Hello,

We sell ready-to-fly camera drones to freestyle pilots and flying clubs. We need a 3-inch FPV quadcopter, one the pilot flies through video goggles, that a club can repair on its own bench. We expect to sell 300 a year and can pay 380 euros each, without battery, goggles or radio handset.

It must fit a case pocket 230 x 230 mm and 95 mm deep, ready to fly but without its battery. Dry mass is to be 210 g at most. Our packs have four cells (16.8 V charged), weigh up to 100 g and have XT30 plugs. On a charged pack each rotor should give 4.2 N at full throttle, in bursts of a few seconds. Pilots set the camera before flight, anywhere from 20 to 35 degrees upward. Control and video should hold to 300 m in the open.

It flies in dry weather, over grass. A 2 m fall on to grass should cost no more than a propeller, and a propeller change should need one spanner.

Clubs already hold spares, which must fit: boards with 3 mm holes for M2 screws on a 20 x 20 mm square, 14 mm wide cameras with M2 threads in their sides, and propellers with 5 mm bores and hubs 5 to 6.5 mm thick, held by M5 nuts. Motor bearings must be replaceable. We promise spares for five years, so the motors should not depend on one ready-made model staying on sale.

The maker is a small workshop that machines, prints and moulds. It keeps no carbon sheet, and its moulds do not reliably fill broad plastic walls under 1 mm.

Regards,
Purchasing

## Design

**What the flying asks of it**

My piece-by-piece estimate is 202 g dry, because the plates are heavy, and I size for that. With a 100 g pack the craft weighs 0.302 x 9.81 = 3.0 N, or 0.74 N a rotor in a hover. Full throttle gives 4 x 4.2 = 16.8 N, 5.7 times the weight. The pack then presses on its seat with 0.1 x 9.81 x 5.7 = 6 N, on top of two strap legs that I take at 20 N each: 46 N in all.

**Four discs round a narrow body**

Each propeller sweeps 76 mm. With motors on a 90 mm square, only 14 mm would be left between the discs, and the body is 31 mm wide. A 116 mm square would fit the case, but its arms would be 82 mm from centre to motor instead of 73 mm, and so bend about 1.4 times as far. I choose a wide X, 116 mm across and 90 mm fore and aft. The blades pass the body with about 3 mm to spare at the tightest place, the rear post sleeves.

The 85 mm video antenna leans back 40 degrees from the tail. Upright it would reach 98 mm, too tall for the case. The control antenna lies under the nose, at the far end from the video transmitter's antenna.

**A flat frame without carbon**

The frame is two routed plates on four 20 mm posts. Flat plates need no tooling, which suits the price at 300 a year. Aluminium of the same mass would be about 0.7 times as thick below and half as thick above, would stay bent after a knock, and could short the boards above it. I take laminate: 4 mm of glass-epoxy below, because phenolic arms would break in a hard crash, and 2.5 mm of phenolic above.

Full thrust on 52 mm of bare arm gives 0.22 N m. The 7.5 x 4 mm section has a modulus of 20 mm³, so the stress is 11 MPa before the braces help. These 6 mm braces tie the motor pads together at front and rear. The four triangles between arms and braces are cut out, which saves about 13 g.

Separate arms would be cheaper to replace, but need a second clamping plate and more screws. I keep one piece and accept that a broken arm costs the bottom plate.

**Thrust, torque and current**

The disc area is π x 0.0379² = 0.0045 m². Air passes through it at √(4.2 / (2 x 1.2 x 0.0045)) = 20 m/s, so the ideal power is about 83 W. Allowing for half to be lost, the shaft needs about 160 W, or 0.04 N m at an estimated 36,000 rpm.

A 16 x 6 mm stator wound for 2,800 rpm/V gives 60 / (2π x 2,800) = 0.0034 N m per ampere. Full throttle therefore takes about 12 A, against 9 A steady and 15 A peak. That is good for bursts only. A hover needs about 0.007 N m against 0.031 N m steady.

Four motors draw 48 A at full throttle. The XT30 plug carries 30 A steady and 60 A peak, so it too relies on short bursts.

**Motors that clubs can open**

A complete bought motor would save machining, but would tie the spares to one model. The workshop turns the base, bell, flux ring and shaft; the wound stator, magnets and bearings are bought by size.

The propeller pulls up on its nut. The load runs through the bell's M5 stub and the pressed-in shaft to an E-clip, then through the lower bearing to a step in the base. With the clip out, the bell and shaft pull off by hand and the bearings can be pressed out. The motors are open, with windows in the bell for cooling, which dry weather permits.

The bell is 7075 aluminium, because its stub is a 5 mm post round a 2 mm shaft. The base is 6061.

**Propellers within the moulding limit**

The craft needs 1,200 propellers a year, half of each hand. Two moulds suit the price better than milling or printing every blade. Polycarbonate bends before it breaks. The outer blades are 1.1 to 1.2 mm thick at their fullest, because of the 1 mm wall limit; thinner ones would fly longer. Only their narrow edges and tips are thinner, and trial mouldings must show that these fill. The hubs are 6.8 mm thick, and the stubs also clamp the clubs' hubs from 5 mm up.

**Boards, camera and battery**

One board could hold all the electronics, but a burnt motor stage would then scrap the flight computer too. I stack two on the 20 mm pattern, with the speed controller below and the flight controller above on silicone grommets. The screw tips end 2 mm under the top plate.

The camera turns on two screws in a printed nylon guard, between stops at 15 and 40 degrees. The guard pushes over the front posts, and the antenna holder over the rear ones. Printing suits such shapes at 300 a year without a mould.

The pack lies on a rubber pad, under a strap round the whole body. The capacitor sits under the top plate's left edge in a printed cradle that takes the strap's push.

**Wires and the way in**

Motor leads run along the tops of the arms under two ties each. The battery lead rises through a slot at the tail, wide enough for its plug, so the top plate lifts off without unsoldering, once the capacitor's ties are cut, the receiver's shrink sleeve is slit, and its antenna and its lead to the flight controller are unplugged.

Stack screws, posts and motors go on the bottom plate first. The transmitter and speed controller follow, and the motor leads are soldered from above while that board lies open. Then come the flight controller, camera, antenna, top plate, receiver and strap, with the propellers last.

For service, an 8 mm spanner changes a propeller. A motor comes off its arm with four screws from below and its lead ties cut; its clip is then within reach. Replacing the whole motor also means unsoldering its three leads at the speed controller.

**Check against the brief**

- Case pocket: met. About 202 mm long with the antenna, 192 mm wide over the discs and 82 mm high, against 230 x 230 x 95 mm.
- Dry mass, 210 g: to be weighed. I estimate about 189 g with a phenolic bottom plate. The glass-epoxy one adds about 13 g, which makes 202 g and leaves only 8 g for a fuse and for errors in the estimate.
- 4.2 N a rotor in bursts: to be tested, with motor, speed controller and plug temperatures.
- Pack and XT30: the plug is met. The top plate is not yet shown to hold: it sees about 37 MPa under strap and pack, before the notch effect of its windows. That must be worked out against the strength of a named phenolic grade.
- Camera, 20 to 35 degrees: met, with 15 to 40.
- Boards and cameras: met on the mounting sizes given, with M2 screws on a 20 mm square and 14 mm between the camera's bosses.
- Propellers: met for hub height, as the thread runs from 4 to 13.5 mm above the seat. The bore is open: the stub's plain foot is drawn at 5 mm too, and needs a tolerance that keeps it smaller. The stub's 0.3 mm root radius would hold a hub without a lead-in off its seat, so the bell has that radius sunk in a groove 0.4 mm deep.
- Link to 300 m: to be tested.
- 2 m fall on to grass: to be tested. I estimate that a phenolic arm would break at 70 to 90 N at the motor, too little for a hard crash: even at 90 N that lighter craft, at 2.8 N, would take 2.8 x 2 / 90 = 0.062 m to stop, more than grass gives. The glass-epoxy plate is about three times as strong, so an arm should bear at least 210 N, and the stop then takes 3.0 x 2 / 210 = 0.029 m. Whether grass gives that much, drops must show; if not, the arms must be made stronger. The printed nylon is tough but does not cushion.
- One spanner: met, as one 8 mm nut holds each propeller.
- Replaceable bearings: met. A 1.5 mm rod set aslant through one bearing drives out the other.
- Five years of spares: met for the turned parts, which the workshop can repeat; stators, magnets and bearings are bought by size and need a stock, still to be sized and bought.
- Dry weather: met; nothing is sealed against rain.
- 380 euros: not costed, which must be done before release. Routed plates, printed holders and moulded propellers serve it; turning our own motor parts works against it.

Other weak spots remain. The arms ring at an estimated 200 Hz, which the rotors pass as they spool up. Phenolic arms, less than half as stiff, would ring at 130 Hz, further from the 250 Hz of a hover, so vibration is to be tested in flight. The speed controller has no heat sink and relies on the air of flight, so it must not run loaded on the bench. The model below still lacks a fuse, so a short after a crash or a repair could set the pack alight. The battery lead needs one that carries the 48 A bursts but opens on a short; its rating, its place and its holder are to be worked out, and hold up the release.

At 40 degrees the lens rim stands about 1.5 mm ahead of its guard, and at 35 about 1.3 mm, so a fall could cost a lens. The guard's face must come forward to cover it.

design.py (build123d, millimetres) builds the pieces and their assembly, and ends with product, the parts list, where each made piece names the folder of its shop programs. Its other words: bodies: what moves as one, the first standing still; joins: how the copies of a body hold; joints: a tree, each at 0 in the pose drawn; holds_by: the pair that keeps a setting, or hand, or load; stops: copies that meet at the end of a range; cables: drawn only; order: each copy with the way it comes from, and how far; show: about six seconds of the product at work; carries: the load of its use; yearly: how many are made in a year; spec: the ratings, loads, sizes and flows of such a product; drives: what moves each axis; tools: tool points with their payload; balances: it walks, flies, swims or balances; tolerances: datums, sizes and fits that matter, by piece. Part 1 of 2:

FILE: design.py
"""3-inch FPV quadcopter: braced laminate frame, four 1606 outrunners, two-board stack, tilting camera.

The nose points to -y. Left and right are the craft's own: its left is +x.
"""

from functools import cache
from math import acos, atan2, cos, degrees, hypot, radians, sin, tan

from build123d import *


# Threads and their clearance holes
M2, M2_PITCH, M2_CORE, M2_CLEAR = 2, 0.4, 1.6, 2.2
M25, M25_PITCH, M25_CORE, M25_CLEAR = 2.5, 0.45, 2.05, 2.7
M5, M5_PITCH = 5, 0.8

MOTOR_X, MOTOR_Y = 58, 45
BELLY = 2.5  # the craft rests on the heads of the lower frame screws
BOTTOM_T, TOP_T = 4, 2.5
BAY_H = 20
DECK = BELLY + BOTTOM_T
CEILING = DECK + BAY_H
ROOF = CEILING + TOP_T
BODY_HALF, NOSE_HALF, TAIL_HALF = 15.5, 14, 18
WAIST_HALF = 19  # wider than the boards, so that the strap bears on the plate
NOSE_Y, CHEEK_Y, TAIL_Y = -76, -66, 62
ARM_W, ARM_ROOT_Y, BRACE_W = 7.5, 4, 6
ARM_ANGLE = degrees(atan2(MOTOR_Y - ARM_ROOT_Y, MOTOR_X))
PAD_REACH, PAD_R = 11.3, 5
FRONT_POST, REAR_POST = (12.5, -43.5), (14.5, 56)
POSTS = [(side * x, y) for x, y in (FRONT_POST, REAR_POST) for side in (-1, 1)]
POST_D, POST_THREAD = 5, 7
MOTOR_PCD, CLIP_RELIEF, MOTOR_SCREW_L = 12, 5.5, 7  # four M2 on a 12 mm circle; their tips stay clear of the winding
STACK_Y, VTX_Y, STACK_PITCH = -1, 38, 20  # 20 x 20 flight stack pattern
BELLY_WINDOWS = [(-29, 16, 22), (STACK_Y, 12, 14), (VTX_Y, 12, 22)]  # y, width, length
COAX_SLOT = (-58.5, 5, 21)  # y, width, length
DIPOLE_Y, DIPOLE_GROOVE_W, DIPOLE_GROOVE_H = -66.5, 3, 2  # groove under the nose
DIPOLE_TIE_X, DIPOLE_TIE_Y, DIPOLE_TIE_SLOT = 9, -62, 2.6

# Top plate: half of its outline from the notch to the tail, as (x, y, corner radius)
TOP_OUTLINE = [(6.5, -53, 3), (6.5, -67.5, 2.2), (11.3, -67.5, 2.4), (15, -53, 8), (16.6, -43, 8), (BODY_HALF, -37, 10),
               (BODY_HALF, 42, 20), (17.8, 54, 6), (17.8, 59.3, 3.2), (11.3, 59.3, 3), (10, 52.5, 1.5), (3.5, 57.5, 4)]
WIRE_WINDOW = [(0, -29.5, 1.5), (10.5, -39.5, 1.5)]
ROOF_WINDOW = [(3.5, -13, 1.5), (8, -24, 1.2), (10, -13, 1.5)]  # under the strap and most of the pad the plate is left whole
LEAD_SLOT_Y, LEAD_SLOT_L, LEAD_SLOT_W = 49.5, 14, 6.8  # wide enough for the battery plug, so that the plate lifts off over it
CAP_TIE_X, CAP_TIE_Y, CAP_TIE_SLOT, CAP_TIE_SUNK = 10.6, 8.5, 5, 1.6  # the tie's head is sunk below the pad's face, clear of the pack
PAD_W, PAD_FRONT, PAD_REAR, PAD_T, PAD_NOTCH = 27.5, -17, 30, 2, (8, 6.5)

# Motor
BASE_D, BASE_T, LUG_W, LUG_ROOT_R = 16, 3, 4, 2.8
BOSS_D, TUBE_D, TUBE_TOP, STEP_D = 7.6, 6.56, 12.1, 4.2
KEY_D, KEY_AT, KEY_ANGLE, KEY_H = 2, 4.35, 45, 1.2  # a peg under the stator enters a groove in the boss, so that the leads leave between two lugs
BEARING_ID, BEARING_OD, BEARING_W, BEARING_SPLIT = 2, 5, 2.5, 2.9  # MR52ZZ
BEARING_SEAT = BEARING_OD - 0.01  # N7
STATOR_Z, STATOR_H, STATOR_D, STATOR_BORE = 4.8, 6, 16, 6.6
TEETH, TOOTH_W, YOKE_D, SHOE_T, SHOE_ANGLE, COIL_RISE = 9, 1.6, 8.6, 0.6, 32, 1.1
MAGNETS, MAGNET_ANGLE, AIR_GAP, BOND = 12, 24, 0.2, 0.02
RING_OD, RING_ID, RING_H = 20.6, 19, 7
RING_TOP = STATOR_Z + RING_H
SPIGOT_D, SPIGOT_ID, SPIGOT_H = RING_ID + 0.03, 17.4, 1  # pressed into the flux ring, which it centres
COMB_H, COMB_PLAY = 0.8, 0.4  # teeth under the spigot that space the magnets: their height, and a magnet's play in degrees
PUTTY_H = 3  # between two magnets; the balancing machine gives each rotor its own place and amount
SHIM_D, SHIM_T = 3, 0.3  # the lower one is picked to leave 0.05 of end play
BELL_FLOOR = TUBE_TOP + SHIM_T
BELL_FLOOR_D, RIM_TOP, SEAT_Z, SEAT_D = 14, 12.5, 14.5, 11
BELL_CROWN = [(9.5, RIM_TOP), (8, 13.7), (SEAT_D / 2, SEAT_Z)]
RIB_PAIRS, RIB_GAP, RIB_W, VENT_IN, VENT_OUT, VENT_R = 5, 3, 1, 4.4, 8.2, 0.8
STUB_TOP, STUB_THREAD, STUB_ROOT_R = 28, 9.5, 0.3  # the nut clamps hubs from 5 mm up
STUB_GROOVE = 0.4  # sinks the root radius below the seat, clear of hubs without a lead-in
SHAFT_D, SHAFT_BAND = BEARING_ID - 0.01, (0, 0.004)  # 2 f5: the journal slides through its bearings
SHAFT_PRESS_D, SHAFT_GRIP, SHAFT_END = 2.02, 5, -1.6  # the head is pressed into the bell's H7 bore, and carries the thrust
SHAFT_BORE, SHAFT_BORE_DEPTH, SHAFT_PILOT, SHAFT_PILOT_DEPTH = 2, 5.3, 1.9, 5.9
SHAFT_NOSE_D = 1.6  # stops on the flat floor of the pilot hole, and so places the clip's groove
CLIP_GROOVE_D, CLIP_GROOVE_W, CLIP_D, CLIP_T = 1.5, 0.45, 4, 0.4  # DIN 6799 size 1.5
KV, MOTOR_STEADY_AMPS, MOTOR_PEAK_AMPS, PACK_VOLTS = 2800, 9, 15, 16.8
FULL_THRUST, PACK_KG, FULL_G = 4.2, 0.1, 5.7  # newtons a rotor; the pack's mass, and its acceleration at full throttle
STRAP_PULL = 20  # newtons in each of its two legs

# Propeller 3 x 4, with z = 0 on the bell's seat
BLADES, HUB_D, HUB_H, HUB_BORE, HUB_LEAD_IN, ROOT_R, MOULD_DRAFT = 3, 12.6, 6.8, 5.1, 0.4, 1, 1
HUB_CORE_D, HUB_CORE_PCD, HUB_CORE_DEPTH = 1.8, 8.8, 4.5  # one between each two blades
# Rows: radius, sideways place and height of the leading and of the trailing edge, thickness, thickness of the trailing edge.
# The root lies in line with the blade's pull, and all of it under the nut's face.
# The nose is round and the tail tapers; between them the outer blade keeps the 1 mm wall that the shop's moulds fill
BLADE_ROWS = [(4, 3.0, 3.5, -3.0, 2.8, 3.4, 2.2), (6.5, 3.5, 4.2, -3.6, 2.3, 3.0, 1.7), (9.5, 4.5, 6.2, -5.0, 1.6, 2.3, 1.2), (13, 5.2, 8.7, -6.3, 1.2, 1.6, 0.8),
              (18, 5.0, 8.2, -6.4, 1.1, 1.3, 0.5), (24, 4.7, 6.9, -4.9, 1.1, 1.2, 0.4), (30, 3.9, 5.2, -3.6, 1.3, 1.15, 0.35), (34.5, 2.9, 4.1, -2.8, 1.7, 1.1, 0.35),
              (36.8, 2.1, 3.5, -2.2, 2.0, 1.1, 0.35), (37.9, 1.0, 3.0, -1.3, 2.3, 0.8, 0.35)]
BLADE_CAMBER = 0.04
# Control points of the aerofoil's two curves on each face, as shares of the chord, the camber, the thickness and the trailing edge's thickness
AEROFOIL = [[(0, 0, 0, 0), (0, 0, 0.75, 0), (0.08, 0.4, 1, 0), (0.3, 0.85, 1, 0)],
            [(0.3, 0.85, 1, 0), (0.75, 1.3, 1, 0), (0.85, 0.5, 1.1, 0), (0.85, 0.5, 0.9, 0), (1, 0, 0, 1.2), (1, 0, 0, 0)]]
NUT_FLANGE_D, NUT_FLANGE_T, NUT_AF, NUT_HEX_H, NUT_H = 11.8, 1, 8, 4.6, 6.6
NUT_RING_D, NUT_RING_SUNK = 5.7, 0.4  # the nylon ring, under the rolled rim
# name, x, y, hand (1 turns anticlockwise from above), blade angle at rest
ROTORS = [("front right", -MOTOR_X, -MOTOR_Y, -1, 10), ("front left", MOTOR_X, -MOTOR_Y, 1, 93),
          ("rear left", MOTOR_X, MOTOR_Y, -1, 41), ("rear right", -MOTOR_X, MOTOR_Y, 1, 114)]

CAMERA_Y, CAMERA_Z, TILT, TILT_MIN, TILT_MAX = -57.5, DECK + 9.5, 25, 15, 40
CAMERA_W, CAMERA_DEPTH, CAMERA_THREAD = 14, 8, 3  # its side threads are brass inserts, drawn as part of the case
LENS_D, LENS_FRONT, LENS_GLASS_D = 12, 11.5, 6.4
LENS_MOUNT, LENS_MOUNT_PITCH = 8, 0.5  # M8 board-lens thread
GUARD_HALF, GUARD_BROW_Y, GUARD_CHIN_Y, GUARD_OPENING, GUARD_EDGE = 12.8, -65.3, -73.7, 13.2, 1.2
GUARD_JAW = [(0, -2.4, 8.5), (GUARD_HALF, 7, 7)]  # across and up the sloping face from the deck, corner radius
SLEEVE_OD, SLEEVE_ID, SLEEVE_H = 7.8, POST_D + 0.4, BAY_H - 0.3  # shorter than a standoff, so that the screws clamp on metal
GRIP_RIBS, GRIP_RIB_D, GRIP_BORE = 3, 1.6, POST_D - 0.08  # crush ribs in each sleeve grip the standoff; the wall gives between them
CAMERA_PLAY, CHEEK_T, CHEEK_SPAN = 0.3, 2, (-62, -47.5)  # play a side; between these two y the cheeks are thin and springy
PIVOT_D, PIVOT_LEAD_IN = 7.4, 0.6  # only a boss on each cheek touches the case, and its screw clamps it there
CAMERA_SCREW_X, CAMERA_SCREW_HOLE, CAMERA_SCREW_RECESS = 10.5, 2.4, 4.4

# Boards and their mounting
BOARD_T, BOARD_HOLE, BOARD_R = 1.6, 3, 2
NUT_M2_H, GROMMET_D, GROMMET_LIP = 1.6, 4.4, 2.4
GROMMET_H = BOARD_T + 2 * GROMMET_LIP
ESC_Z = DECK + NUT_M2_H + GROMMET_LIP
FC_Z = ESC_Z + GROMMET_H
ESC_W, ESC_L = 35.4, 43
PHASE_PAD_X, PHASE_PAD_YS = 16, (11, 15, 19)
BATTERY_PAD_X, BATTERY_PAD_Y, BATTERY_PAD_HOLE, CAP_PAD_Y = 3.8, 18.5, 2.6, 1.75
FC_W, FC_FRONT, FC_REAR = 30, -ESC_L / 2, 16
SOCKET_SETBACK, SOCKET_L, SOCKET_H, PLUG_OUT, PLUG_IN, PIN_PITCH = 0.7, 4.25, 2.9, 2, 3, 1  # JST SH
RX_SOCKET_X = 10.2
VIDEO_WAYS = 5  # one more than the receiver's and the camera's plugs, so that neither mates with the 9 V socket
VTX_W, VTX_T, VTX_SPACER, VTX_SINK_H = 26, 1, 3, 4
VTX_Z = DECK + VTX_SPACER
CAMERA_SOCKET = (5.6, -9.3)  # upright on the transmitter, so that the camera is plugged in from above
RIBBON_Z = CEILING - 2.7
STACK_SCREW_L = 22  # its tip passes the lock nut's nylon ring by two pitches or more

# Radios, lead, capacitor, ties and strap
RX_Y, RX_W, RX_L, RX_H, RX_BOARD_T, SHRINK_T, SHRINK_GRIP = -52.8, 12, 18.5, 3.9, 0.8, 0.3, 0.06
RX_TOP, RX_SHIELD_H = ROOF + SHRINK_T + RX_BOARD_T, RX_H - RX_BOARD_T - 2 * SHRINK_T
UFL_R, UFL_H, RX_UFL, VTX_UFL = 1, 1.25, (-3.2, RX_L / 2 - 1.6), (0, VTX_W / 2 - 1.8)  # U.FL antenna sockets
UFL_PLUG_D, UFL_SEAT, UFL_MATED, UFL_TAIL, UFL_COAX_Z = 2.8, 0.35, 2.4, 3, 1.7  # U.FL plug: heights over the board, and the reach of its crimp
NOSE_TIE_Y = -50.8
DIPOLE_D, DIPOLE_HALF, DIPOLE_SWEEP, DIPOLE_STEM = 2.5, 32.5, 7, 8
DIPOLE_Z = BELLY + DIPOLE_GROOVE_H - DIPOLE_D / 2
MAST_FOOT, MAST_LEAN, MAST_L, MAST_D = (58.5, DECK + 5.5), 40, 80, 3
RADOME_D, RADOME_H, RADOME_R, RADOME_WALL = 15, 12.5, 2.5, 0.8
HOLDER_W, HOLDER_BORE, HOLDER_GRIP, HOLDER_WEB_T, HOLDER_WEB_H, MAST_TIE_AT = 9, 3.2, 12, 3, 8, 7
HOLDER_OVER, HOLDER_SPINE, NOTCH_R = 3.5, 6, 0.8  # the collar over and under the stem's axis: the spine carries the mast past the tie's notch
LEAD_X, LEAD_BEND_Z, LEAD_LEAN, LEAD_RISE = -2.4, ROOF + 1.5, 25, 9
LEAD_W, LEAD_T, LEAD_RUN_Z, LEAD_GRIP_Z, LEAD_TIE_Z = 7.6, 3.8, DECK + 10, CEILING - 4, CEILING - 2.4  # where it is tied to its post
XT30_W, XT30_T, XT30_L, XT30_R, XT30_PITCH, XT30_GRIP = 10.2, 5.2, 11, 1.2, 5, 2  # XT30 battery plug
CAP_D, CAP_FRONT, CAP_REAR, CAP_SEAT_ANGLE, CAP_BAND_Y = 8.4, -13, 20, 38, -4  # an 8 x 20 can and its lead joints in one sleeve, drawn as one body
CAP_X = BODY_HALF + CAP_D / 2 * cos(radians(CAP_SEAT_ANGLE))
CAP_Z = CEILING - CAP_D / 2 * sin(radians(CAP_SEAT_ANGLE))
CAP_BAND_X, CAP_BAND_HOLE, CAP_BAND_GROOVE = 12.6, 2.2, 2  # the band passes down through the top plate, and lies flush in a groove beside the pad
CRADLE_WALL, CRADLE_LIP_ANGLE, CRADLE_FOOT_X, CRADLE_FOOT_T = 1.2, 245, 8.2, 2  # the can's seat, as long as the strap is wide
CRADLE_PEG, CRADLE_PEG_D = (10.6, 2), 2.5  # takes the strap's push into the top plate
TIE_W, TIE_T, TIE_HEAD = 2.5, 1, (4.4, 3.4, 4.4)
SMALL_TIE_W, SMALL_TIE_T, SMALL_TIE_HEAD = 1.8, 0.8, (3.2, 2.6, 3)
ARM_TIES = (16, 42)  # from the motor's axis
PHASE_WIRE_D, BATTERY_WIRE_D, SIGNAL_WIRE_D, COAX_D = 1.4, 2.6, 0.8, 1.1
STRAP_W, STRAP_T, BUCKLE_WIRE = 16, 2, 1.4
BUCKLE_BARS = [(26, 46), (31.5, 52)]  # x, z
STRAP_RUN = BELLY - STRAP_T / 2
STRAP_LOOP = [(31.5, 35), (30, 13), (21, STRAP_RUN), (-25, STRAP_RUN), (-31.5, 10), (-30, 37), (5, 54), (31, 50.5)]  # x, z of its middle line
STRAP_BENDS = (25, 20, 7, 9, 12, 18, 40)
STRAP_FLAP, STRAP_FLAP_BENDS = [(31, 53.5), (21, 53.6), (4.7, 55.8), (-27.5, 40.2), (-31.3, 34.5)], (60, 42, 12)
SEAM_W, SEAM_INSET, SEAM_ENDS = 0.6, 1.8, (0.08, 0.97)  # stitching round the flap's facing; its ends as shares of the flap

BOTTOM = (Align.CENTER, Align.CENTER, Align.MIN)
TOP = (Align.CENTER, Align.CENTER, Align.MAX)


def outline(corners):
    """A flat face through corners (x, y, radius)."""
    with BuildSketch(mode=Mode.PRIVATE) as sketch:
        with BuildLine():
            Polyline([(x, y) for x, y, _ in corners], close=True)
        make_face()
        for x, y, radius in corners:
            if radius:
                fillet(sketch.vertices().sort_by_distance((x, y, 0))[0], radius)
    face = sketch.sketch.face()
    return face if face.normal_at().Z > 0 else -face


def symmetric(half):
    return half + [(-x, y, r) for x, y, r in reversed(half) if x]


def flipped(corners, sx=1, sy=1):
    return [(sx * x, sy * y, r) for x, y, r in corners]


def section(points):
    """A face through points (radius, z), to be turned about z."""
    return Plane.XZ * outline([(r, z, 0) for r, z in points])


def arm_edge(x, side):
    """The y of a rear arm's edge: side 1 is toward its brace."""
    return ARM_ROOT_Y + x * tan(radians(ARM_ANGLE)) + side * ARM_W / 2 / cos(radians(ARM_ANGLE))


def stack_holes(y=0):
    return [(sx * STACK_PITCH / 2, y + sy * STACK_PITCH / 2) for sx in (-1, 1) for sy in (-1, 1)]


def motor_holes():
    return [(x + dx * MOTOR_PCD / 2, y + dy * MOTOR_PCD / 2) for _, x, y, _, _ in ROTORS for dx, dy in ((1, 0), (0, 1), (-1, 0), (0, -1))]


# ---------------------------------------------------------------- frame


def make_bottom_plate():
    brace_y = MOTOR_Y + BRACE_W
    neck_x = MOTOR_X - 8
    limb = [(WAIST_HALF, arm_edge(WAIST_HALF, -1), 6), (neck_x, arm_edge(neck_x, -1), 8), (MOTOR_X + 1, MOTOR_Y - PAD_REACH + 1, PAD_R),
            (MOTOR_X + PAD_REACH, MOTOR_Y, PAD_R), (MOTOR_X, MOTOR_Y + PAD_REACH, PAD_R), (MOTOR_X - PAD_REACH + BRACE_W, brace_y, 5.5)]
    nose = [(0, NOSE_Y, 8), (NOSE_HALF, CHEEK_Y, 4), (NOSE_HALF, -brace_y, 6.5)]
    tail = [(TAIL_HALF, brace_y, 3), (TAIL_HALF, TAIL_Y, 4)]
    apex_x = (MOTOR_Y - arm_edge(0, 1)) / tan(radians(ARM_ANGLE))
    truss = [(BODY_HALF, MOTOR_Y, 4), (apex_x, MOTOR_Y, 1.8), (BODY_HALF, arm_edge(BODY_HALF, 1), 2.5)]
    with BuildPart() as plate:
        with BuildSketch():
            add(outline(symmetric(nose + flipped(limb, sy=-1)[::-1] + limb + tail)))
            add([outline(flipped(truss, sx, sy)) for sx in (-1, 1) for sy in (-1, 1)], mode=Mode.SUBTRACT)
            for y, width, length in [*BELLY_WINDOWS, COAX_SLOT]:
                with Locations((0, y)):
                    RectangleRounded(width, length, 2, mode=Mode.SUBTRACT)
            with Locations((0, DIPOLE_TIE_Y)), GridLocations(2 * DIPOLE_TIE_X, 0, 2, 1):
                Circle(DIPOLE_TIE_SLOT / 2, mode=Mode.SUBTRACT)
        extrude(amount=BOTTOM_T)
        with Locations(*motor_holes(), *stack_holes(STACK_Y), *stack_holes(VTX_Y)):
            Hole(M2_CLEAR / 2)
        with Locations(*POSTS):
            Hole(M25_CLEAR / 2)
        with GridLocations(2 * MOTOR_X, 2 * MOTOR_Y, 2, 2):
            Hole(CLIP_RELIEF / 2)
        with Locations((0, DIPOLE_Y)):
            Box(4 * NOSE_HALF, DIPOLE_GROOVE_W, DIPOLE_GROOVE_H, align=BOTTOM, mode=Mode.SUBTRACT)
    return plate.part


def make_top_plate():
    with BuildPart() as plate:
        with BuildSketch():
            add(outline(symmetric(TOP_OUTLINE)))
            add([outline(symmetric(WIRE_WINDOW)), outline(ROOF_WINDOW), outline(flipped(ROOF_WINDOW, sx=-1))], mode=Mode.SUBTRACT)
            with Locations((0, LEAD_SLOT_Y)):
                RectangleRounded(LEAD_SLOT_L, LEAD_SLOT_W, 1.5, mode=Mode.SUBTRACT)
            with Locations((CAP_TIE_X, CAP_TIE_Y)):
                RectangleRounded(CAP_TIE_SLOT, CAP_TIE_SLOT, 1.2, mode=Mode.SUBTRACT)
        extrude(amount=TOP_T)
        with Locations(*POSTS, CRADLE_PEG):
            Hole(M25_CLEAR / 2)
        with Locations((CAP_BAND_X, CAP_BAND_Y, TOP_T)):
            Hole(CAP_BAND_HOLE / 2)
            Box(BODY_HALF, CAP_BAND_GROOVE, SMALL_TIE_T, align=(Align.MIN, Align.CENTER, Align.MAX), mode=Mode.SUBTRACT)
    return plate.part


def make_standoff():
    with BuildPart() as post:
        Cylinder(POST_D / 2, BAY_H, align=BOTTOM)
        chamfer(post.edges().filter_by(GeomType.CIRCLE), 0.3)
        Hole(M25_CORE / 2)
        with Locations((0, 0, 0), (0, 0, BAY_H - POST_THREAD)):
            Cylinder(M25 / 2, POST_THREAD, align=BOTTOM, mode=Mode.SUBTRACT)
    return post.part


def make_battery_pad():
    half, (notch_x, notch_l) = PAD_W / 2, PAD_NOTCH
    with BuildPart() as pad:
        with BuildSketch():
            add(outline([(-half, PAD_FRONT, 1), (half, PAD_FRONT, 1), (half, CAP_TIE_Y - notch_l / 2, 1), (notch_x, CAP_TIE_Y - notch_l / 2, 1),
                         (notch_x, CAP_TIE_Y + notch_l / 2, 1), (half, CAP_TIE_Y + notch_l / 2, 1), (half, PAD_REAR, 1), (-half, PAD_REAR, 1)]))
        extrude(amount=PAD_T)
    return pad.part


def camera_plane(tilt):
    """The camera's own frame at that tilt: z looks out of the lens, y toward its top."""
    return Plane((0, CAMERA_Y, CAMERA_Z), (1, 0, 0), (0, -cos(radians(tilt)), sin(radians(tilt))))


def sleeve_bore():
    """The room for a standoff in a printed sleeve, less the ribs that grip it. Their round ends lead the standoff in."""
    with BuildPart(mode=Mode.PRIVATE) as rib:
        Cylinder(GRIP_RIB_D / 2, SLEEVE_H - 1)
        fillet(rib.edges().filter_by(GeomType.CIRCLE), 0.4 * GRIP_RIB_D)
    with BuildPart(mode=Mode.PRIVATE) as bore:
        Cylinder(SLEEVE_ID / 2, BAY_H, align=BOTTOM)
        with Locations((0, 0, SLEEVE_H / 2)), PolarLocations(SLEEVE_ID / 2 + GRIP_RIB_D / 4, GRIP_RIBS, 90):
            add(rib.part, mode=Mode.SUBTRACT)
        Cylinder(GRIP_BORE / 2, BAY_H, align=BOTTOM)
    return bore.part


def make_camera_guard():
    """Drawn in the craft's frame."""
    post_x, post_y = FRONT_POST
    pocket_w, bore = CAMERA_W + 2 * CAMERA_PLAY, sleeve_bore()
    face = Plane((0, GUARD_CHIN_Y, DECK), (1, 0, 0), (0, -BAY_H, GUARD_BROW_Y - GUARD_CHIN_Y))
    with BuildPart(mode=Mode.PRIVATE) as boss:
        Cylinder(PIVOT_D / 2, GUARD_HALF - CAMERA_W / 2, align=TOP)
        chamfer(boss.edges().group_by(Axis.Z)[0], PIVOT_LEAD_IN)
    with BuildPart() as guard:
        with BuildSketch(face):
            add(outline(symmetric([*GUARD_JAW, (GUARD_HALF, 3 * BAY_H, 0)])))
        extrude(amount=3 * BAY_H, dir=(0, 1, -1))
        chamfer(guard.faces().sort_by_distance(face.from_local_coords((0, BAY_H, 1)))[0].edges(), GUARD_EDGE)
        with Locations((0, post_y, DECK)):
            Box(4 * GUARD_HALF, 2 * BAY_H, BAY_H, align=(Align.CENTER, Align.MAX, Align.MIN), mode=Mode.INTERSECT)
        with Locations((-post_x, post_y, DECK), (post_x, post_y, DECK)):
            Cylinder(SLEEVE_OD / 2, SLEEVE_H, align=BOTTOM)
            add(bore, mode=Mode.SUBTRACT)
        with Locations((0, NOSE_TIE_Y, DECK + SLEEVE_H)):
            Box(4 * GUARD_HALF, BAY_H, BAY_H, align=(Align.CENTER, Align.MIN, Align.MIN), mode=Mode.SUBTRACT)
        # The bottom of the U stops the lens; the inside of the chin stops the case
        with BuildSketch(camera_plane(TILT_MIN)):
            with Locations((0, BAY_H - LENS_D / 2)):
                SlotOverall(2 * BAY_H, GUARD_OPENING, rotation=90)
        extrude(amount=BAY_H, mode=Mode.SUBTRACT)
        for tilt, ahead in ((TILT_MAX, CAMERA_DEPTH / 2), (TILT_MIN, CAMERA_DEPTH / 2 + 0.4)):
            with Locations(camera_plane(tilt).offset(ahead)), Locations((0, -CAMERA_W / 2 - 0.5 if tilt == TILT_MAX else 0)):
                Box(pocket_w, 2 * BAY_H, 2 * BAY_H, align=(Align.CENTER, Align.MIN, Align.MAX), mode=Mode.SUBTRACT)
        with Locations((0, CAMERA_Y - CAMERA_W / 2 - 0.8, DECK)):
            Box(pocket_w, 2 * BAY_H, 6, align=(Align.CENTER, Align.MIN, Align.MIN), mode=Mode.SUBTRACT)
        with BuildSketch(Plane.XY.offset(DECK)):
            with Locations((0, sum(CHEEK_SPAN) / 2)):
                RectangleRounded(2 * (GUARD_HALF - CHEEK_T), CHEEK_SPAN[1] - CHEEK_SPAN[0], 1.5)
        extrude(amount=BAY_H, mode=Mode.SUBTRACT)
        for side in (-1, 1):
            with Locations(Plane((side * GUARD_HALF, CAMERA_Y, CAMERA_Z), z_dir=(side, 0, 0))):
                add(boss.part)
                CounterBoreHole(CAMERA_SCREW_HOLE / 2, CAMERA_SCREW_RECESS / 2, GUARD_HALF - CAMERA_SCREW_X, GUARD_HALF)
        # Room for the receiver's tie above and the dipole's ties below
        with Locations((0, NOSE_TIE_Y, CEILING)):
            Box(4 * GUARD_HALF, TIE_W + 2.5, TIE_T + 0.6, align=TOP, mode=Mode.SUBTRACT)
        with Locations((0, DIPOLE_TIE_Y, DECK)), GridLocations(2 * DIPOLE_TIE_X, 0, 2, 1):
            Box(4, 5, 3.2, align=BOTTOM, mode=Mode.SUBTRACT)
            Box(SMALL_TIE_W + 0.8, 12, 1.2, align=(Align.CENTER, Align.MAX, Align.MIN), mode=Mode.SUBTRACT)
    return guard.part


def mast_plane():
    return Plane((0, *MAST_FOOT), (1, 0, 0), (0, sin(radians(MAST_LEAN)), cos(radians(MAST_LEAN))))


def make_antenna_holder():
    """Drawn in the craft's frame. All but its sleeves is"""
    post_x, post_y = REAR_POST
    upper, lower = (mast_plane().from_local_coords((0, depth, HOLDER_GRIP)) for depth in (-HOLDER_OVER, HOLDER_SPINE))
    web_y, lean, bore = post_y - HOLDER_WEB_T / 2, tan(radians(MAST_LEAN)), sleeve_bore()
    grip_y, back_y = LEAD_SLOT_Y + LEAD_T / 2, web_y + HOLDER_WEB_T
    with BuildPart() as holder:
        with BuildSketch(Plane.YZ):
            add(outline([(web_y, DECK, 0), (lower.Y - (lower.Z - DECK) * lean, DECK, 0), (lower.Y, lower.Z, 1), (upper.Y, upper.Z, 1),
                         (web_y, upper.Z - (upper.Y - web_y) / lean, 0)]))
        extrude(amount=HOLDER_W / 2, both=True)
        with BuildSketch(Plane.YZ.offset(LEAD_X)):  # post that takes the pull on the battery lead
            add(outline([(web_y, DECK, 0), (back_y, DECK, 0), (back_y, CEILING, 0), (grip_y, CEILING, 0), (grip_y, LEAD_GRIP_Z, 0), (web_y, LEAD_GRIP_Z - (web_y - grip_y), 0)]))
        extrude(amount=LEAD_W / 2, both=True)
        with Locations((0, post_y, DECK)):
            Box(2 * post_x, HOLDER_WEB_T, HOLDER_WEB_H, align=BOTTOM)
            with GridLocations(2 * post_x, 0, 2, 1):
                Cylinder(SLEEVE_OD / 2, SLEEVE_H, align=BOTTOM)
                add(bore, mode=Mode.SUBTRACT)
        with Locations(mast_plane().offset(HOLDER_GRIP)):
            CounterSinkHole(HOLDER_BORE / 2, HOLDER_BORE / 2 + 0.4, HOLDER_GRIP, 90)
        with BuildSketch(Plane(mast_plane().offset(MAST_TIE_AT).origin, mast_plane().y_dir, (1, 0, 0))):  # notch in which a tie presses on the stem
            RectangleRounded(HOLDER_OVER + NOTCH_R, TIE_W + 2 * NOTCH_R, NOTCH_R, align=(Align.MAX, Align.CENTER))
        extrude(amount=HOLDER_W / 2, both=True, mode=Mode.SUBTRACT)
        with Locations((0, web_y, MAST_FOOT[1] - 3.2)):  # way out for the coax and its plug
            Box(HOLDER_BORE + 0.2, MAST_FOOT[0] + 0.8 - web_y, 4.6, align=(Align.CENTER, Align.MIN, Align.MIN), mode=Mode.SUBTRACT)
    return holder.part


# ---------------------------------------------------------------- motor


def lug_cross():
    with BuildSketch(mode=Mode.PRIVATE) as cross:
        SlotOverall(BASE_D, LUG_W)
        SlotOverall(BASE_D, LUG_W, rotation=90)
        fillet([v for v in cross.vertices() if hypot(v.X, v.Y) < LUG_W], LUG_ROOT_R)
    return cross.face()


def make_motor_base():
    with BuildPart() as base:
        extrude(lug_cross(), BASE_T, dir=(0, 0, 1))
        Cylinder(BOSS_D / 2, STATOR_Z, align=BOTTOM)
        Cylinder(TUBE_D / 2, TUBE_TOP, align=BOTTOM)
        chamfer(base.edges().group_by(Axis.Z)[-1], 0.2)
        Hole(STEP_D / 2)
        with Locations(Plane.XY.offset(TUBE_TOP), Plane(z_dir=(0, 0, -1), origin=(0, 0, 0))):
            CounterSinkHole(BEARING_SEAT / 2, BEARING_SEAT / 2 + 0.15, BEARING_W, 90)
        with PolarLocations(MOTOR_PCD / 2, 4):
            Hole(M2 / 2)
        with PolarLocations(KEY_AT, 1, KEY_ANGLE):
            Cylinder(KEY_D / 2, STATOR_Z, align=BOTTOM, mode=Mode.SUBTRACT)
    return base.part


def rib_fields():
    """The hollows between the bell's ribs: one between each pair, one between two pairs. They run out through the rim."""
    far, half = RING_OD / 2 + 2, radians(180 / RIB_PAIRS)
    apex = (RIB_GAP / 2 + RIB_W) / sin(half)
    slot = [(VENT_IN, -RIB_GAP / 2, 1.2), (far, -RIB_GAP / 2, VENT_R), (far, RIB_GAP / 2, VENT_R), (VENT_IN, RIB_GAP / 2, 1.2)]
    wedge = [(apex, 0, VENT_R), (far, -(far - apex) * tan(half), VENT_R), (far, (far - apex) * tan(half), VENT_R)]
    return [outline(slot), outline(wedge).rotate(Axis.Z, 180 / RIB_PAIRS)]


def vents():
    with BuildSketch(mode=Mode.PRIVATE) as windows:
        add(rib_fields())
        Circle(VENT_OUT, mode=Mode.INTERSECT)
        fillet([v for v in windows.vertices() if abs(hypot(v.X, v.Y) - VENT_OUT) < 0.01 and abs(v.Y) > 0.01], VENT_R)
    return windows.faces()


def magnet_notch():
    """The gap between two teeth of the comb. It runs out on both sides of the spigot."""
    slope = tan(radians((MAGNET_ANGLE + COMB_PLAY) / 2))
    return outline(symmetric([(r * slope, r, 1.3) for r in (SPIGOT_ID / 2 - 2, SPIGOT_D / 2 + 2)])).rotate(Axis.Z, -90)


def make_bell():
    spigot_z = RING_TOP - SPIGOT_H
    comb_z, bore_top, pilot_top = spigot_z - COMB_H, BELL_FLOOR + SHAFT_BORE_DEPTH, BELL_FLOOR + SHAFT_PILOT_DEPTH
    with BuildPart() as bell:
        revolve(section([(SHAFT_BORE / 2 + 0.2, BELL_FLOOR), (BELL_FLOOR_D / 2, BELL_FLOOR), (SPIGOT_ID / 2, RING_TOP - 0.4), (SPIGOT_ID / 2, comb_z),
                         (SPIGOT_D / 2 - 0.2, comb_z), (SPIGOT_D / 2, comb_z + 0.2), (SPIGOT_D / 2, RING_TOP), (RING_OD / 2, RING_TOP),
                         (RING_OD / 2, RIM_TOP - 0.2), (RING_OD / 2 - 0.2, RIM_TOP), *BELL_CROWN,
                         (M5 / 2 + 2 * STUB_GROOVE, SEAT_Z), (M5 / 2 + STUB_GROOVE, SEAT_Z - STUB_GROOVE), (M5 / 2, SEAT_Z - STUB_GROOVE), (M5 / 2, STUB_TOP - 0.5), (M5 / 2 - 0.5, STUB_TOP), (0, STUB_TOP), (0, pilot_top),
                         (SHAFT_PILOT / 2, pilot_top), (SHAFT_PILOT / 2, bore_top), (SHAFT_BORE / 2, bore_top), (SHAFT_BORE / 2, BELL_FLOOR + 0.2)]), Axis.Z)
        fillet(bell.edges().filter_by(GeomType.CIRCLE).filter_by_position(Axis.Z, SEAT_Z - STUB_GROOVE - 0.01, SEAT_Z - STUB_GROOVE + 0.01).sort_by(SortBy.RADIUS)[0], STUB_ROOT_R)
        for faces, count, low, high in ((rib_fields(), RIB_PAIRS, RIM_TOP, SEAT_Z), (vents(), RIB_PAIRS, spigot_z, SEAT_Z), (magnet_notch(), MAGNETS, comb_z, spigot_z)):
            with BuildSketch(Plane.XY.offset(low)):
                with PolarLocations(0, count):
                    add(faces)
            extrude(amount=high - low, mode=Mode.SUBTRACT)
    return bell.part


def make_flux_ring():
    with BuildPart() as ring:
        Cylinder(RING_OD / 2, RING_H, align=BOTTOM)
        Hole(RING_ID / 2)
        chamfer(ring.edges().filter_by(GeomType.CIRCLE), 0.15)
    return ring.part


def make_motor_shaft():
    r, head, nose, groove_z = SHAFT_D / 2, SHAFT_PRESS_D / 2, SHAFT_NOSE_D / 2, -SHIM_T - CLIP_GROOVE_W
    top = BELL_FLOOR + SHAFT_PILOT_DEPTH
    with BuildPart() as shaft:
        revolve(section([(0, SHAFT_END), (r - 0.15, SHAFT_END), (r, SHAFT_END + 0.15), (r, groove_z), (CLIP_GROOVE_D / 2, groove_z),
                         (CLIP_GROOVE_D / 2, -SHIM_T), (r, -SHIM_T), (r, BELL_FLOOR), (head, BELL_FLOOR), (head, BELL_FLOOR + SHAFT_GRIP),
                         (nose, BELL_FLOOR + SHAFT_BORE_DEPTH), (nose, top), (0, top)]), Axis.Z)
    return shaft.part


@cache
def stator_outline():
    with BuildSketch(mode=Mode.PRIVATE) as lamination:
        Circle(STATOR_D / 2)
        Circle(STATOR_D / 2 - SHOE_T, mode=Mode.SUBTRACT)
        with PolarLocations(STATOR_D / 2, TEETH, start_angle=180 / TEETH):
            Rectangle(4 * SHOE_T, STATOR_D * sin(radians(180 / TEETH - SHOE_ANGLE / 2)), mode=Mode.SUBTRACT)
        with PolarLocations((STATOR_D - SHOE_T) / 4, TEETH):
            Rectangle((STATOR_D - SHOE_T) / 2, TOOTH_W)
        Circle(YOKE_D / 2)
        Circle(STATOR_BORE / 2, mode=Mode.SUBTRACT)
    return lamination.sketch


def make_stator_core():
    with BuildPart() as core:
        extrude(stator_outline(), STATOR_H, dir=(0, 0, 1))
        chamfer(core.edges().filter_by(GeomType.CIRCLE).filter_by(lambda e: abs(e.radius - STATOR_BORE / 2) < 0.01), 0.2)
        with BuildSketch(Plane.XY.offset(-KEY_H)):  # peg of the end insulator
            with PolarLocations(KEY_AT, 1, KEY_ANGLE):
                Circle(KEY_D / 2 - 0.1)
            Circle(BOSS_D / 2 + 0.15, mode=Mode.INTERSECT)
        extrude(amount=2 * KEY_H)
    return core.part


def make_winding():
    inner, outer = YOKE_D / 2 + 0.05, STATOR_D / 2 - SHOE_T - 0.4
    with BuildPart(mode=Mode.PRIVATE) as coil:
        for r, rise in ((inner, COIL_RISE - 0.3), (outer, COIL_RISE)):
            with BuildSketch(Plane.YZ.offset(r)):
                RectangleRounded(2 * r * tan(radians(180 / TEETH - 2)), STATOR_H + 2 * rise, rise)
        loft()
        Box(STATOR_D, TOOTH_W, STATOR_H, mode=Mode.SUBTRACT)
    with BuildPart() as winding:
        with Locations((0, 0, STATOR_H / 2)), PolarLocations(0, TEETH):
            add(coil.part)
        with Locations((0, 0, -0.35)):  # the turns that cross from coil to coil
            Cylinder(inner + 0.5, 0.5)
            Cylinder(BOSS_D / 2 + 0.2, 0.5, mode=Mode.SUBTRACT)
    return winding.part


def make_magnet():
    inner, outer = STATOR_D / 2 + AIR_GAP, RING_ID / 2 - BOND
    with BuildPart() as magnet:
        revolve(section([(inner, 0), (outer, 0), (outer, STATOR_H), (inner, STATOR_H)]), Axis.Z, MAGNET_ANGLE)
    return magnet.part


def make_balance_putty():
    inner, outer = SPIGOT_ID / 2 - 0.3, RING_ID / 2
    with BuildPart() as putty:
        revolve(section([(inner, 0), (outer, 0), (outer, PUTTY_H), (inner, PUTTY_H)]), Axis.Z, 360 / MAGNETS - MAGNET_ANGLE)
    return putty.part


def make_bearing_outer():
    with BuildPart() as ring:
        Cylinder(BEARING_OD / 2, BEARING_W, align=BOTTOM)
        chamfer(ring.edges().filter_by(GeomType.CIRCLE), 0.15)
        Hole(BEARING_SPLIT / 2 + 0.05)
        with Locations((0, 0, 0), (0, 0, BEARING_W - 0.15)):  # shields
            Cylinder(STEP_D / 2, 0.15, align=BOTTOM, mode=Mode.SUBTRACT)
    return ring.part


def make_tube(bore, outside, length):
    with BuildPart() as tube:
        Cylinder(outside / 2, length, align=BOTTOM)
        Hole(bore / 2)
    return tube.part


def make_bearing_inner():
    return make_tube(BEARING_ID, BEARING_SPLIT, BEARING_W)


def make_shim():
    return make_tube(BEARING_ID + 0.05, SHIM_D, SHIM_T)


def make_e_clip():
    with BuildPart() as clip:
        with BuildSketch():
            Circle(CLIP_D / 2)
            Circle(CLIP_GROOVE_D / 2, mode=Mode.SUBTRACT)
            Rectangle(CLIP_D, 0.85 * CLIP_GROOVE_D, align=(Align.MIN, Align.CENTER), mode=Mode.SUBTRACT)
        extrude(amount=CLIP_T)
    return clip.part


# ---------------------------------------------------------------- propellers


def chord_point(row, share, camber, hand):
    """A point over a blade's chord: share 0 is the leading edge, 1 the trailing edge; camber 1 is the top of the mean line."""
    r, lead_t, lead_z, trail_t, trail_z, *_ = row
    return Vector(r, hand * (lead_t + (trail_t - lead_t) * share), lead_z + (trail_z - lead_z) * share + camber * BLADE_CAMBER * (lead_t - trail_t))


def blade_section(row, hand):
    """Its thickness is laid off upright, so that both faces draw from the mould."""
    _, lead_t, lead_z, trail_t, trail_z, thick, edge = row
    half = 0.5 / cos(atan2(lead_z - trail_z, lead_t - trail_t))
    return Face(Wire([Edge.make_bezier(*[chord_point(row, share, camber, hand) + (0, 0, side * half * (body * thick + tail * edge)) for share, camber, body, tail in curve])
                      for side in (1, -1) for curve in AEROFOIL]))


def blade(hand):
    with BuildPart(mode=Mode.PRIVATE) as lofted:
        loft([blade_section(row, hand) for row in BLADE_ROWS])
    return lofted.part


def propeller(hand):
    between, end_r = 180 / BLADES, HUB_D / 2 - HUB_H / 2 * tan(radians(MOULD_DRAFT))
    with BuildPart() as prop:
        with BuildSketch(Plane.XZ.rotated((0, 0, between))):  # the hub is drafted both ways from its waist, where the mould parts
            with BuildLine():
                Polyline((end_r, 0), (0, 0), (0, HUB_H), (end_r, HUB_H))
                ThreePointArc((end_r, 0), (HUB_D / 2, HUB_H / 2), (end_r, HUB_H))
            make_face()
        revolve(axis=Axis.Z)
        with PolarLocations(0, BLADES):
            add(blade(hand))
        fillet([e for e in prop.edges().filter_by(GeomType.BSPLINE) if hypot((e @ 0.5).X, (e @ 0.5).Y) < HUB_D / 2 + 0.01], ROOT_R)
        with Locations(Plane(z_dir=(0, 0, -1), origin=(0, 0, 0))):
            CounterSinkHole(HUB_BORE / 2, HUB_BORE / 2 + HUB_LEAD_IN, HUB_H, 90)
        with Locations((0, 0, HUB_H)), PolarLocations(HUB_CORE_PCD / 2, BLADES, start_angle=between):
            Cone(HUB_CORE_D / 2 - HUB_CORE_DEPTH * tan(radians(MOULD_DRAFT)), HUB_CORE_D / 2, HUB_CORE_DEPTH, align=TOP, mode=Mode.SUBTRACT)
    return prop.part


def make_propeller_ccw():
    return propeller(1)


def make_propeller_cw():
    return propeller(-1)


def make_propeller_nut():
    corner = NUT_AF / 2 / cos(radians(30))
    with BuildPart() as nut:
        with BuildSketch():
            RegularPolygon(corner, 6)
        extrude(amount=NUT_HEX_H)
        revolve(section([(0, 0), (corner + 0.1, 0), (corner + 0.1, NUT_HEX_H - 0.5), (NUT_AF / 2 - 0.1, NUT_HEX_H), (0, NUT_HEX_H)]), Axis.Z, mode=Mode.INTERSECT)
        Cylinder(NUT_AF / 2 - 0.3, NUT_H, align=BOTTOM)
        fillet(nut.edges().group_by(Axis.Z)[-1], 0.8)
        revolve(section([(0, 0), (NUT_FLANGE_D / 2, 0), (NUT_FLANGE_D / 2, NUT_FLANGE_T), (NUT_AF / 2 - 0.3, NUT_FLANGE_T + 0.8), (0, NUT_FLANGE_T + 0.8)]), Axis.Z)
        with Locations((0, 0, NUT_H)):
            CounterBoreHole(M5 / 2, NUT_RING_D / 2, NUT_RING_SUNK)
    return nut.part


# ---------------------------------------------------------------- boards and plugs


def board(width, front, rear):
    with BuildPart() as blank:
        with BuildSketch():
            with Locations((0, (front + rear) / 2)):
                RectangleRounded(width, rear - front, BOARD_R)
        extrude(amount=BOARD_T)
        with Locations(*stack_holes()):
            Hole(BOARD_HOLE / 2)
    return blank.part


def make_speed_controller():
    with BuildPart() as controller:
        add(board(ESC_W, -ESC_L / 2, ESC_L / 2))
        with Locations((0, BATTERY_PAD_Y)), GridLocations(2 * BATTERY_PAD_X, 0, 2, 1):
            Hole(BATTERY_PAD_HOLE / 2)
    return controller.part


def make_flight_controller():
    return board(FC_W, FC_FRONT, FC_REAR)


def make_grommet():
    with BuildPart() as grommet:
        with Locations((0, 0, 0), (0, 0, GROMMET_H - GROMMET_LIP)):
            Cylinder(GROMMET_D / 2, GROMMET_LIP, align=BOTTOM)
        chamfer(grommet.edges().group_by(Axis.Z)[0] + grommet.edges().group_by(Axis.Z)[-1], 0.5)
        Cylinder(BOARD_HOLE / 2, GROMMET_H, align=BOTTOM)
        Hole(M2 / 2 + 0.02)
    return grommet.part


def plug_nose(ways, tight=0.0):
    """The keyed section of a JST SH plug: its rib lies off the middle."""
    with BuildSketch(mode=Mode.PRIVATE) as nose:
        with Locations((0, SOCKET_H / 2)):
            Rectangle(ways * PIN_PITCH + 0.4 + tight, 1.6 + tight)
        with Locations((0, SOCKET_H / 2 - 0.5)):
            Rectangle(ways * PIN_PITCH + 1 + tight, 0.6 + tight)
    return Plane.XZ * nose.sketch


def make_socket(ways):
    """The mouth lies at y = 0 and faces -y."""
    with BuildPart() as socket:
        Box(ways * PIN_PITCH + 2, SOCKET_L, SOCKET_H, align=(Align.CENTER, Align.MIN, Align.MIN))
        extrude(plug_nose(ways), PLUG_IN, dir=(0, 1, 0), mode=Mode.SUBTRACT)
    return socket.part


def make_plug(ways):
    with BuildPart() as plug:
        with Locations((0, 0, SOCKET_H / 2)):
            Box(ways * PIN_PITCH + 1, PLUG_OUT, SOCKET_H - 0.4, align=(Align.CENTER, Align.MAX, Align.CENTER))
        extrude(plug_nose(ways, 0.04), PLUG_IN, dir=(0, 1, 0))
    return plug.part


# ---------------------------------------------------------------- camera and radios


def make_camera_case():
    with BuildPart() as case:
        Box(CAMERA_W, CAMERA_W, CAMERA_DEPTH)
        fillet(case.edges().filter_by(Axis.Z), 1.2)
        with Locations((0, 0, CAMERA_DEPTH / 2)):
            Hole(LENS_MOUNT / 2, CAMERA_DEPTH / 2)
        with Locations((0, -3.5, -CAMERA_DEPTH / 2)):  # cover of the ribbon's plug
            Box(8, 3, 0.6, align=TOP)
        for side in (-1, 1):
            with Locations(Plane((side * CAMERA_W / 2, 0, 0), z_dir=(side, 0, 0))):
                Hole(M2 / 2, CAMERA_THREAD)
    return case.part


def make_lens_barrel():
    r, neck = LENS_D / 2, CAMERA_DEPTH / 2
    with BuildPart() as lens:
        revolve(section([(0, 0), (LENS_MOUNT / 2, 0), (LENS_MOUNT / 2, neck), (r - 0.6, neck), (r - 0.6, neck + 1.5), (r - 1.4, neck + 1.5), (r - 1.4, neck + 2.6), (r, neck + 3.4),
                         (r, LENS_FRONT - 0.4), (r - 0.4, LENS_FRONT), (r - 1, LENS_FRONT), (LENS_GLASS_D / 2, LENS_FRONT - 0.7),
                         (LENS_GLASS_D / 2, LENS_FRONT - 1.5), (0, LENS_FRONT - 1.5)]), Axis.Z)
    return lens.part


def make_lens_glass():
    with BuildPart() as glass:
        with BuildSketch(Plane.XZ):
            with BuildLine():
                Polyline((0, 1.6), (0, 0), (LENS_GLASS_D / 2, 0), (LENS_GLASS_D / 2, 0.7))
                TangentArc((0, 1.6), (LENS_GLASS_D / 2, 0.7), tangent=(1, 0))
            make_face()
        revolve(axis=Axis.Z)
    return glass.part


def make_video_transmitter():
    with BuildPart() as vtx:
        with BuildSketch():
            RectangleRounded(VTX_W, VTX_W, BOARD_R)
        extrude(amount=VTX_T)
        Box(14, VTX_W - 5, 1.6, align=TOP)  # shield can
        with Locations((*VTX_UFL, VTX_T)):
            Cylinder(UFL_R, UFL_H, align=BOTTOM)
        with Locations(*stack_holes()):
            Hole(M2_CLEAR / 2)
    return vtx.part


def make_transmitter_sink():
    with BuildPart() as sink:
        with Locations((0, 0.5)):
            Box(VTX_W - 2, 13, VTX_SINK_H, align=BOTTOM)
        with Locations((0, 0, VTX_SINK_H)), GridLocations(2.5, 0, 9, 1):
            Box(1.4, VTX_W, VTX_SINK_H / 2, align=TOP, mode=Mode.SUBTRACT)
    return sink.part


def make_coax_plug():
    """Its origin lies on the board, under the socket; the coax leaves toward +y."""
    with BuildPart() as plug:
        with Locations((0, 0, UFL_SEAT)):
            Cylinder(UFL_PLUG_D / 2, UFL_MATED - UFL_SEAT, align=BOTTOM)
        with Locations((0, 0, UFL_COAX_Z)):
            Box(COAX_D + 0.5, UFL_TAIL, COAX_D + 0.2, align=(Align.CENTER, Align.MIN, Align.CENTER))
        Cylinder(UFL_R - 0.01, UFL_H, align=BOTTOM, mode=Mode.SUBTRACT)
    return plug.part


def make_receiver_board():
    with BuildPart() as rx:
        Box(RX_W - 2 * SHRINK_T + SHRINK_GRIP, RX_L - 0.6, RX_BOARD_T, align=BOTTOM)
        with Locations((*RX_UFL, RX_BOARD_T)):
            Cylinder(UFL_R, UFL_H, align=BOTTOM)
        with Locations((-2.5, -RX_L / 2 + 2.2, RX_BOARD_T)):  # bind button
            Box(3, 2.4, 1.2, align=BOTTOM)
    return rx.part


def make_receiver_shield():
    with BuildPart() as can:
        Box(RX_W - 2.4, 10.5, RX_SHIELD_H, align=BOTTOM)
        fillet(can.edges().filter_by(Axis.Z), 0.6)
        with Locations((0, 0, RX_SHIELD_H)):
            Box(RX_W - 4.4, 8.5, 0.15, align=TOP, mode=Mode.SUBTRACT)
    return can.part


def receiver_section():
    half, top = RX_W / 2 - SHRINK_T, RX_H - SHRINK_T
    return [(half, SHRINK_T, 0), (half, SHRINK_T + RX_BOARD_T, 0), (half - 0.9, top, 0)]


def make_receiver_sleeve():
    with BuildPart() as sleeve:
        with BuildSketch(Plane.XZ):
            add(inside := outline(symmetric(receiver_section())))
            offset(amount=SHRINK_T)
            add(inside, mode=Mode.SUBTRACT)
        extrude(amount=RX_L / 2, both=True)
    return sleeve.part


def make_dipole():
    reach = DIPOLE_HALF - NOSE_HALF
    with BuildPart() as dipole:
        with BuildLine() as path:
            FilletPolyline((-DIPOLE_HALF, reach * tan(radians(DIPOLE_SWEEP))), (-NOSE_HALF, 0), (NOSE_HALF, 0), (DIPOLE_HALF, reach * tan(radians(DIPOLE_SWEEP))), radius=20)
        with BuildSketch(Plane(path.line @ 0, z_dir=path.line % 0)):
            Circle(DIPOLE_D / 2)
        sweep()
        with Locations((0, -1.4, 0.3)):  # moulded tee round the feed point
            Box(4, DIPOLE_STEM, DIPOLE_D + 0.9, align=(Align.CENTER, Align.MIN, Align.CENTER))
    return dipole.part


def make_antenna_stem():
    radome_z = MAST_L - RADOME_H / 2
    with BuildPart() as stem:
        revolve(section([(0, 0), (MAST_D / 2 - 0.3, 0), (MAST_D / 2, 0.3), (MAST_D / 2, radome_z - 5), (2.6, radome_z - 2), (2.6, MAST_L - 3.3), (0, MAST_L - 3.3)]), Axis.Z)
    return stem.part

def make_antenna_radome():
    with BuildPart() as radome:
        Cylinder(RADOME_D / 2, RADOME_H)
        fillet(radome.edges().filter_by(GeomType.CIRCLE), RADOME_R)
        with BuildSketch(Plane.XZ):
            RectangleRounded(RADOME_D - 2 * RADOME_WALL, RADOME_H - 2 * RADOME_WALL, RADOME_R - RADOME_WALL)
            split(bisect_by=Plane.YZ)
        revolve(axis=Axis.Z, mode=Mode.SUBTRACT)
        Cylinder(2.6, RADOME_H, align=TOP, mode=Mode.SUBTRACT)
        with Locations((0, 0, RADOME_H / 2 - RADOME_R - 0.5)):  # seam of the lid
            Torus(RADOME_D / 2, 0.2, mode=Mode.SUBTRACT)
    return radome.part


def make_antenna_element():
    """Two spoked layers with opposed tips, joined by posts and fed in the middle"""
    with BuildPart() as element:
        for side in (-1, 1):
            with BuildSketch(Plane.XY.offset(3 * side)):
                Circle(2.2)
                with PolarLocations(0, 4):
                    add(outline([(0, -0.4 * side, 0), (5.8, -0.4 * side, 0), (5, 3 * side, 0), (4.3, 2.8 * side, 0), (4.8, 0.4 * side, 0), (0, 0.4 * side, 0)]))
            extrude(amount=0.3, both=True)
        Cylinder(0.6, 6)
        with PolarLocations(5.1, 4):
            Cylinder(0.3, 6)
    return element.part


# ---------------------------------------------------------------- supply, ties and strap


def lead_plane():
    """At the battery plug's rear face."""
    lean = Vector(0, sin(radians(LEAD_LEAN)), cos(radians(LEAD_LEAN)))
    return Plane(Vector(LEAD_X, LEAD_SLOT_Y, LEAD_BEND_Z) + lean * (LEAD_RISE - XT30_GRIP), (1, 0, 0), lean)


def make_battery_plug():
    with BuildPart() as plug:
        with BuildSketch():
            RectangleRounded(XT30_W, XT30_T, XT30_R)
        extrude(amount=XT30_L)
        with BuildSketch(Plane.XY.offset(XT30_L)):  # one round end keys it
            add(outline([(-4.4, -1.9, 1.8), (4.4, -1.9, 0.3), (4.4, 1.9, 0.3), (-4.4, 1.9, 1.8)]))
        extrude(amount=-6, mode=Mode.SUBTRACT)
        with GridLocations(XT30_PITCH, 0, 2, 1):
            Hole(1)
        with Locations((XT30_PITCH / 2, 0, XT30_GRIP + 1)), GridLocations(0, XT30_T, 1, 2):  # groove beside the plus pole
            Box(0.8, 0.4, XT30_L, align=BOTTOM, mode=Mode.SUBTRACT)
    return plug.part


def make_plug_contact():
    with BuildPart() as contact:
        Cylinder(1, XT30_L - 1, align=BOTTOM)
        fillet(contact.edges().group_by(Axis.Z)[-1], 0.6)
        Cylinder(1.3, 2, align=TOP)
    return contact.part


def make_lead_sleeve():
    """Heat-shrink tube over the plug's leads, drawn in the craft's frame."""
    tied = (LEAD_W - 2 * SHRINK_T, LEAD_T - 2 * SHRINK_T)
    stations = [*[(Plane((LEAD_X, LEAD_SLOT_Y, z)), size) for z, size in ((LEAD_GRIP_Z, tied), (CEILING, tied), (ROOF + 0.5, (7.8, 4.4)))], (lead_plane().offset(-4), (8.4, 4.2)),
                (lead_plane().offset(-0.5), (XT30_W, XT30_T)), (lead_plane().offset(XT30_GRIP), (XT30_W, XT30_T))]
    with BuildPart() as sleeve:
        for more, mode in ((SHRINK_T, Mode.ADD), (0, Mode.SUBTRACT)):
            for plane, (width, depth) in stations:
                with BuildSketch(plane):
                    RectangleRounded(width + 2 * more, depth + 2 * more, XT30_R + more)
            loft(ruled=True, mode=mode)
    return sleeve.part


def cradle_corners():
    """The back of the cradle, from the top plate down to its lip, as (x, z)."""
    back_x, r = CAP_BAND_X + SMALL_TIE_T / 2, CAP_D / 2 + CRADLE_WALL
    lip = [(CAP_X + r * cos(radians(angle)), CAP_Z + r * sin(radians(angle))) for angle in (CRADLE_LIP_ANGLE - 25, CRADLE_LIP_ANGLE)]
    return [(back_x, CEILING), (back_x, CAP_Z - 1), *lip]


def make_capacitor_cradle():
    """Drawn in the craft's frame. It lies under the top plate's edge"""
    foot_y = CAP_BAND_Y + CAP_BAND_GROOVE
    with BuildPart() as cradle:
        with BuildSketch(Plane.XZ.offset(-STACK_Y)):
            add(outline([(x, z, 0) for x, z in (*cradle_corners(), (CAP_X, CAP_Z), (BODY_HALF - 0.8, CEILING))]))
            with Locations((CAP_X, CAP_Z)):
                Circle(CAP_D / 2, mode=Mode.SUBTRACT)
        extrude(amount=STRAP_W / 2 - 0.5, both=True)
        with Locations((CRADLE_FOOT_X, foot_y, CEILING)):
            Box(CAP_BAND_X + 1 - CRADLE_FOOT_X, 2 * (CRADLE_PEG[1] - foot_y), CRADLE_FOOT_T, align=(Align.MIN, Align.MIN, Align.MAX))
        with Locations((*CRADLE_PEG, CEILING)):
            Cylinder(CRADLE_PEG_D / 2, TOP_T - 0.3, align=BOTTOM)
        chamfer(cradle.edges().group_by(Axis.Z)[-1], 0.3)
    return cradle.part


def make_capacitor():
    r, length = CAP_D / 2, CAP_REAR - CAP_FRONT
    with BuildPart() as capacitor:
        revolve(Plane.XZ * outline([(0, 0, 0), (r, 0, 1), (r, length - 8, 6), (r - 1.7, length, 0.6), (0, length, 0)]), Axis.Z)
    return capacitor.part


def tie(bundle, head_at, head_angle, width=TIE_W, thick=TIE_T, head=TIE_HEAD):
    """A cable tie drawn tight round the face bundle, tail cut flush. Its head stands on the bundle at head_at and points along head_angle."""
    with BuildPart() as band:
        with BuildSketch():
            add(bundle)
            offset(amount=thick)
        extrude(amount=width / 2, both=True)
        with BuildSketch(Plane((*head_at, 0), (0, 0, 1), (cos(radians(head_angle)), sin(radians(head_angle)), 0))):
            RectangleRounded(head[2], head[0], 0.8)
        extrude(amount=head[1])
        with BuildSketch(Plane((*head_at, 0), (0, 0, 1), (cos(radians(head_angle)), sin(radians(head_angle)), 0)).offset(head[1])):
            Rectangle(width + 0.3, thick + 0.5)
        extrude(amount=-0.6, mode=Mode.SUBTRACT)
        extrude(bundle, head[2], both=True, mode=Mode.SUBTRACT)
    return band.part


def make_arm_tie():
    half = ARM_W / 2
    return tie(outline(symmetric([(half, 0, 0), (half, BOTTOM_T, 0), (1.5 * PHASE_WIRE_D, BOTTOM_T + PHASE_WIRE_D + 0.1, 0)])), (half, BOTTOM_T - 0.4), 0)


def make_nose_tie():
    half = 15.6
    return tie(outline(symmetric([(half, CEILING, 0), (half, ROOF, 0), (RX_W / 2 - 0.8, ROOF + RX_H, 0)])), (1 - half, CEILING), -90)


def make_dipole_tie():
    under, edge = DIPOLE_Z - DIPOLE_D / 2, NOSE_Y + (CHEEK_Y - NOSE_Y) * (DIPOLE_TIE_X - SMALL_TIE_W / 2) / NOSE_HALF
    hole = DIPOLE_TIE_Y - SMALL_TIE_T / 2
    return tie(outline([(edge, DECK, 0), (edge, BELLY, 0), (DIPOLE_Y - 0.4, under, 0), (DIPOLE_Y + 0.4, under, 0), (hole, BELLY, 0), (hole, DECK, 0)]),
               (DIPOLE_TIE_Y, DECK), 90, SMALL_TIE_W, SMALL_TIE_T, SMALL_TIE_HEAD)


def round_capacitor(corners):
    """The face inside a tie that runs from the can's top over these corners (x, z) to its underside."""
    r = CAP_D / 2

    def touch(x, z, side):
        turn = atan2(z - CAP_Z, x - CAP_X) + side * acos(r / hypot(x - CAP_X, z - CAP_Z))
        return CAP_X + r * cos(turn), CAP_Z + r * sin(turn)

    above, below = touch(*corners[0], -1), touch(*corners[-1], 1)
    with BuildSketch(mode=Mode.PRIVATE) as bundle:
        with BuildLine():
            Polyline(above, *corners, below)
            ThreePointArc(below, (CAP_X + r, CAP_Z), above)
        make_face()
    return bundle.face()


def make_capacitor_tie():
    slot_x = CAP_TIE_X + CAP_TIE_SLOT / 2
    return tie(round_capacitor([(BODY_HALF, ROOF), (slot_x, ROOF), (slot_x, CEILING)]), (CAP_TIE_X, ROOF - CAP_TIE_SUNK), 90)


def make_capacitor_band():
    (back_x, _), *back = cradle_corners()
    groove_z = ROOF - SMALL_TIE_T
    return tie(round_capacitor([(BODY_HALF, groove_z), (back_x, groove_z), *back]), (CAP_X + 0.5, CAP_Z - CAP_D / 2), -80, SMALL_TIE_W, SMALL_TIE_T, SMALL_TIE_HEAD)


def make_antenna_tie():
    half = HOLDER_W / 2
    return tie(outline(symmetric([(half, HOLDER_SPINE, 0), (half, 0, 0), (0.3, -MAST_D / 2, 0)])), (0, HOLDER_SPINE), 90)
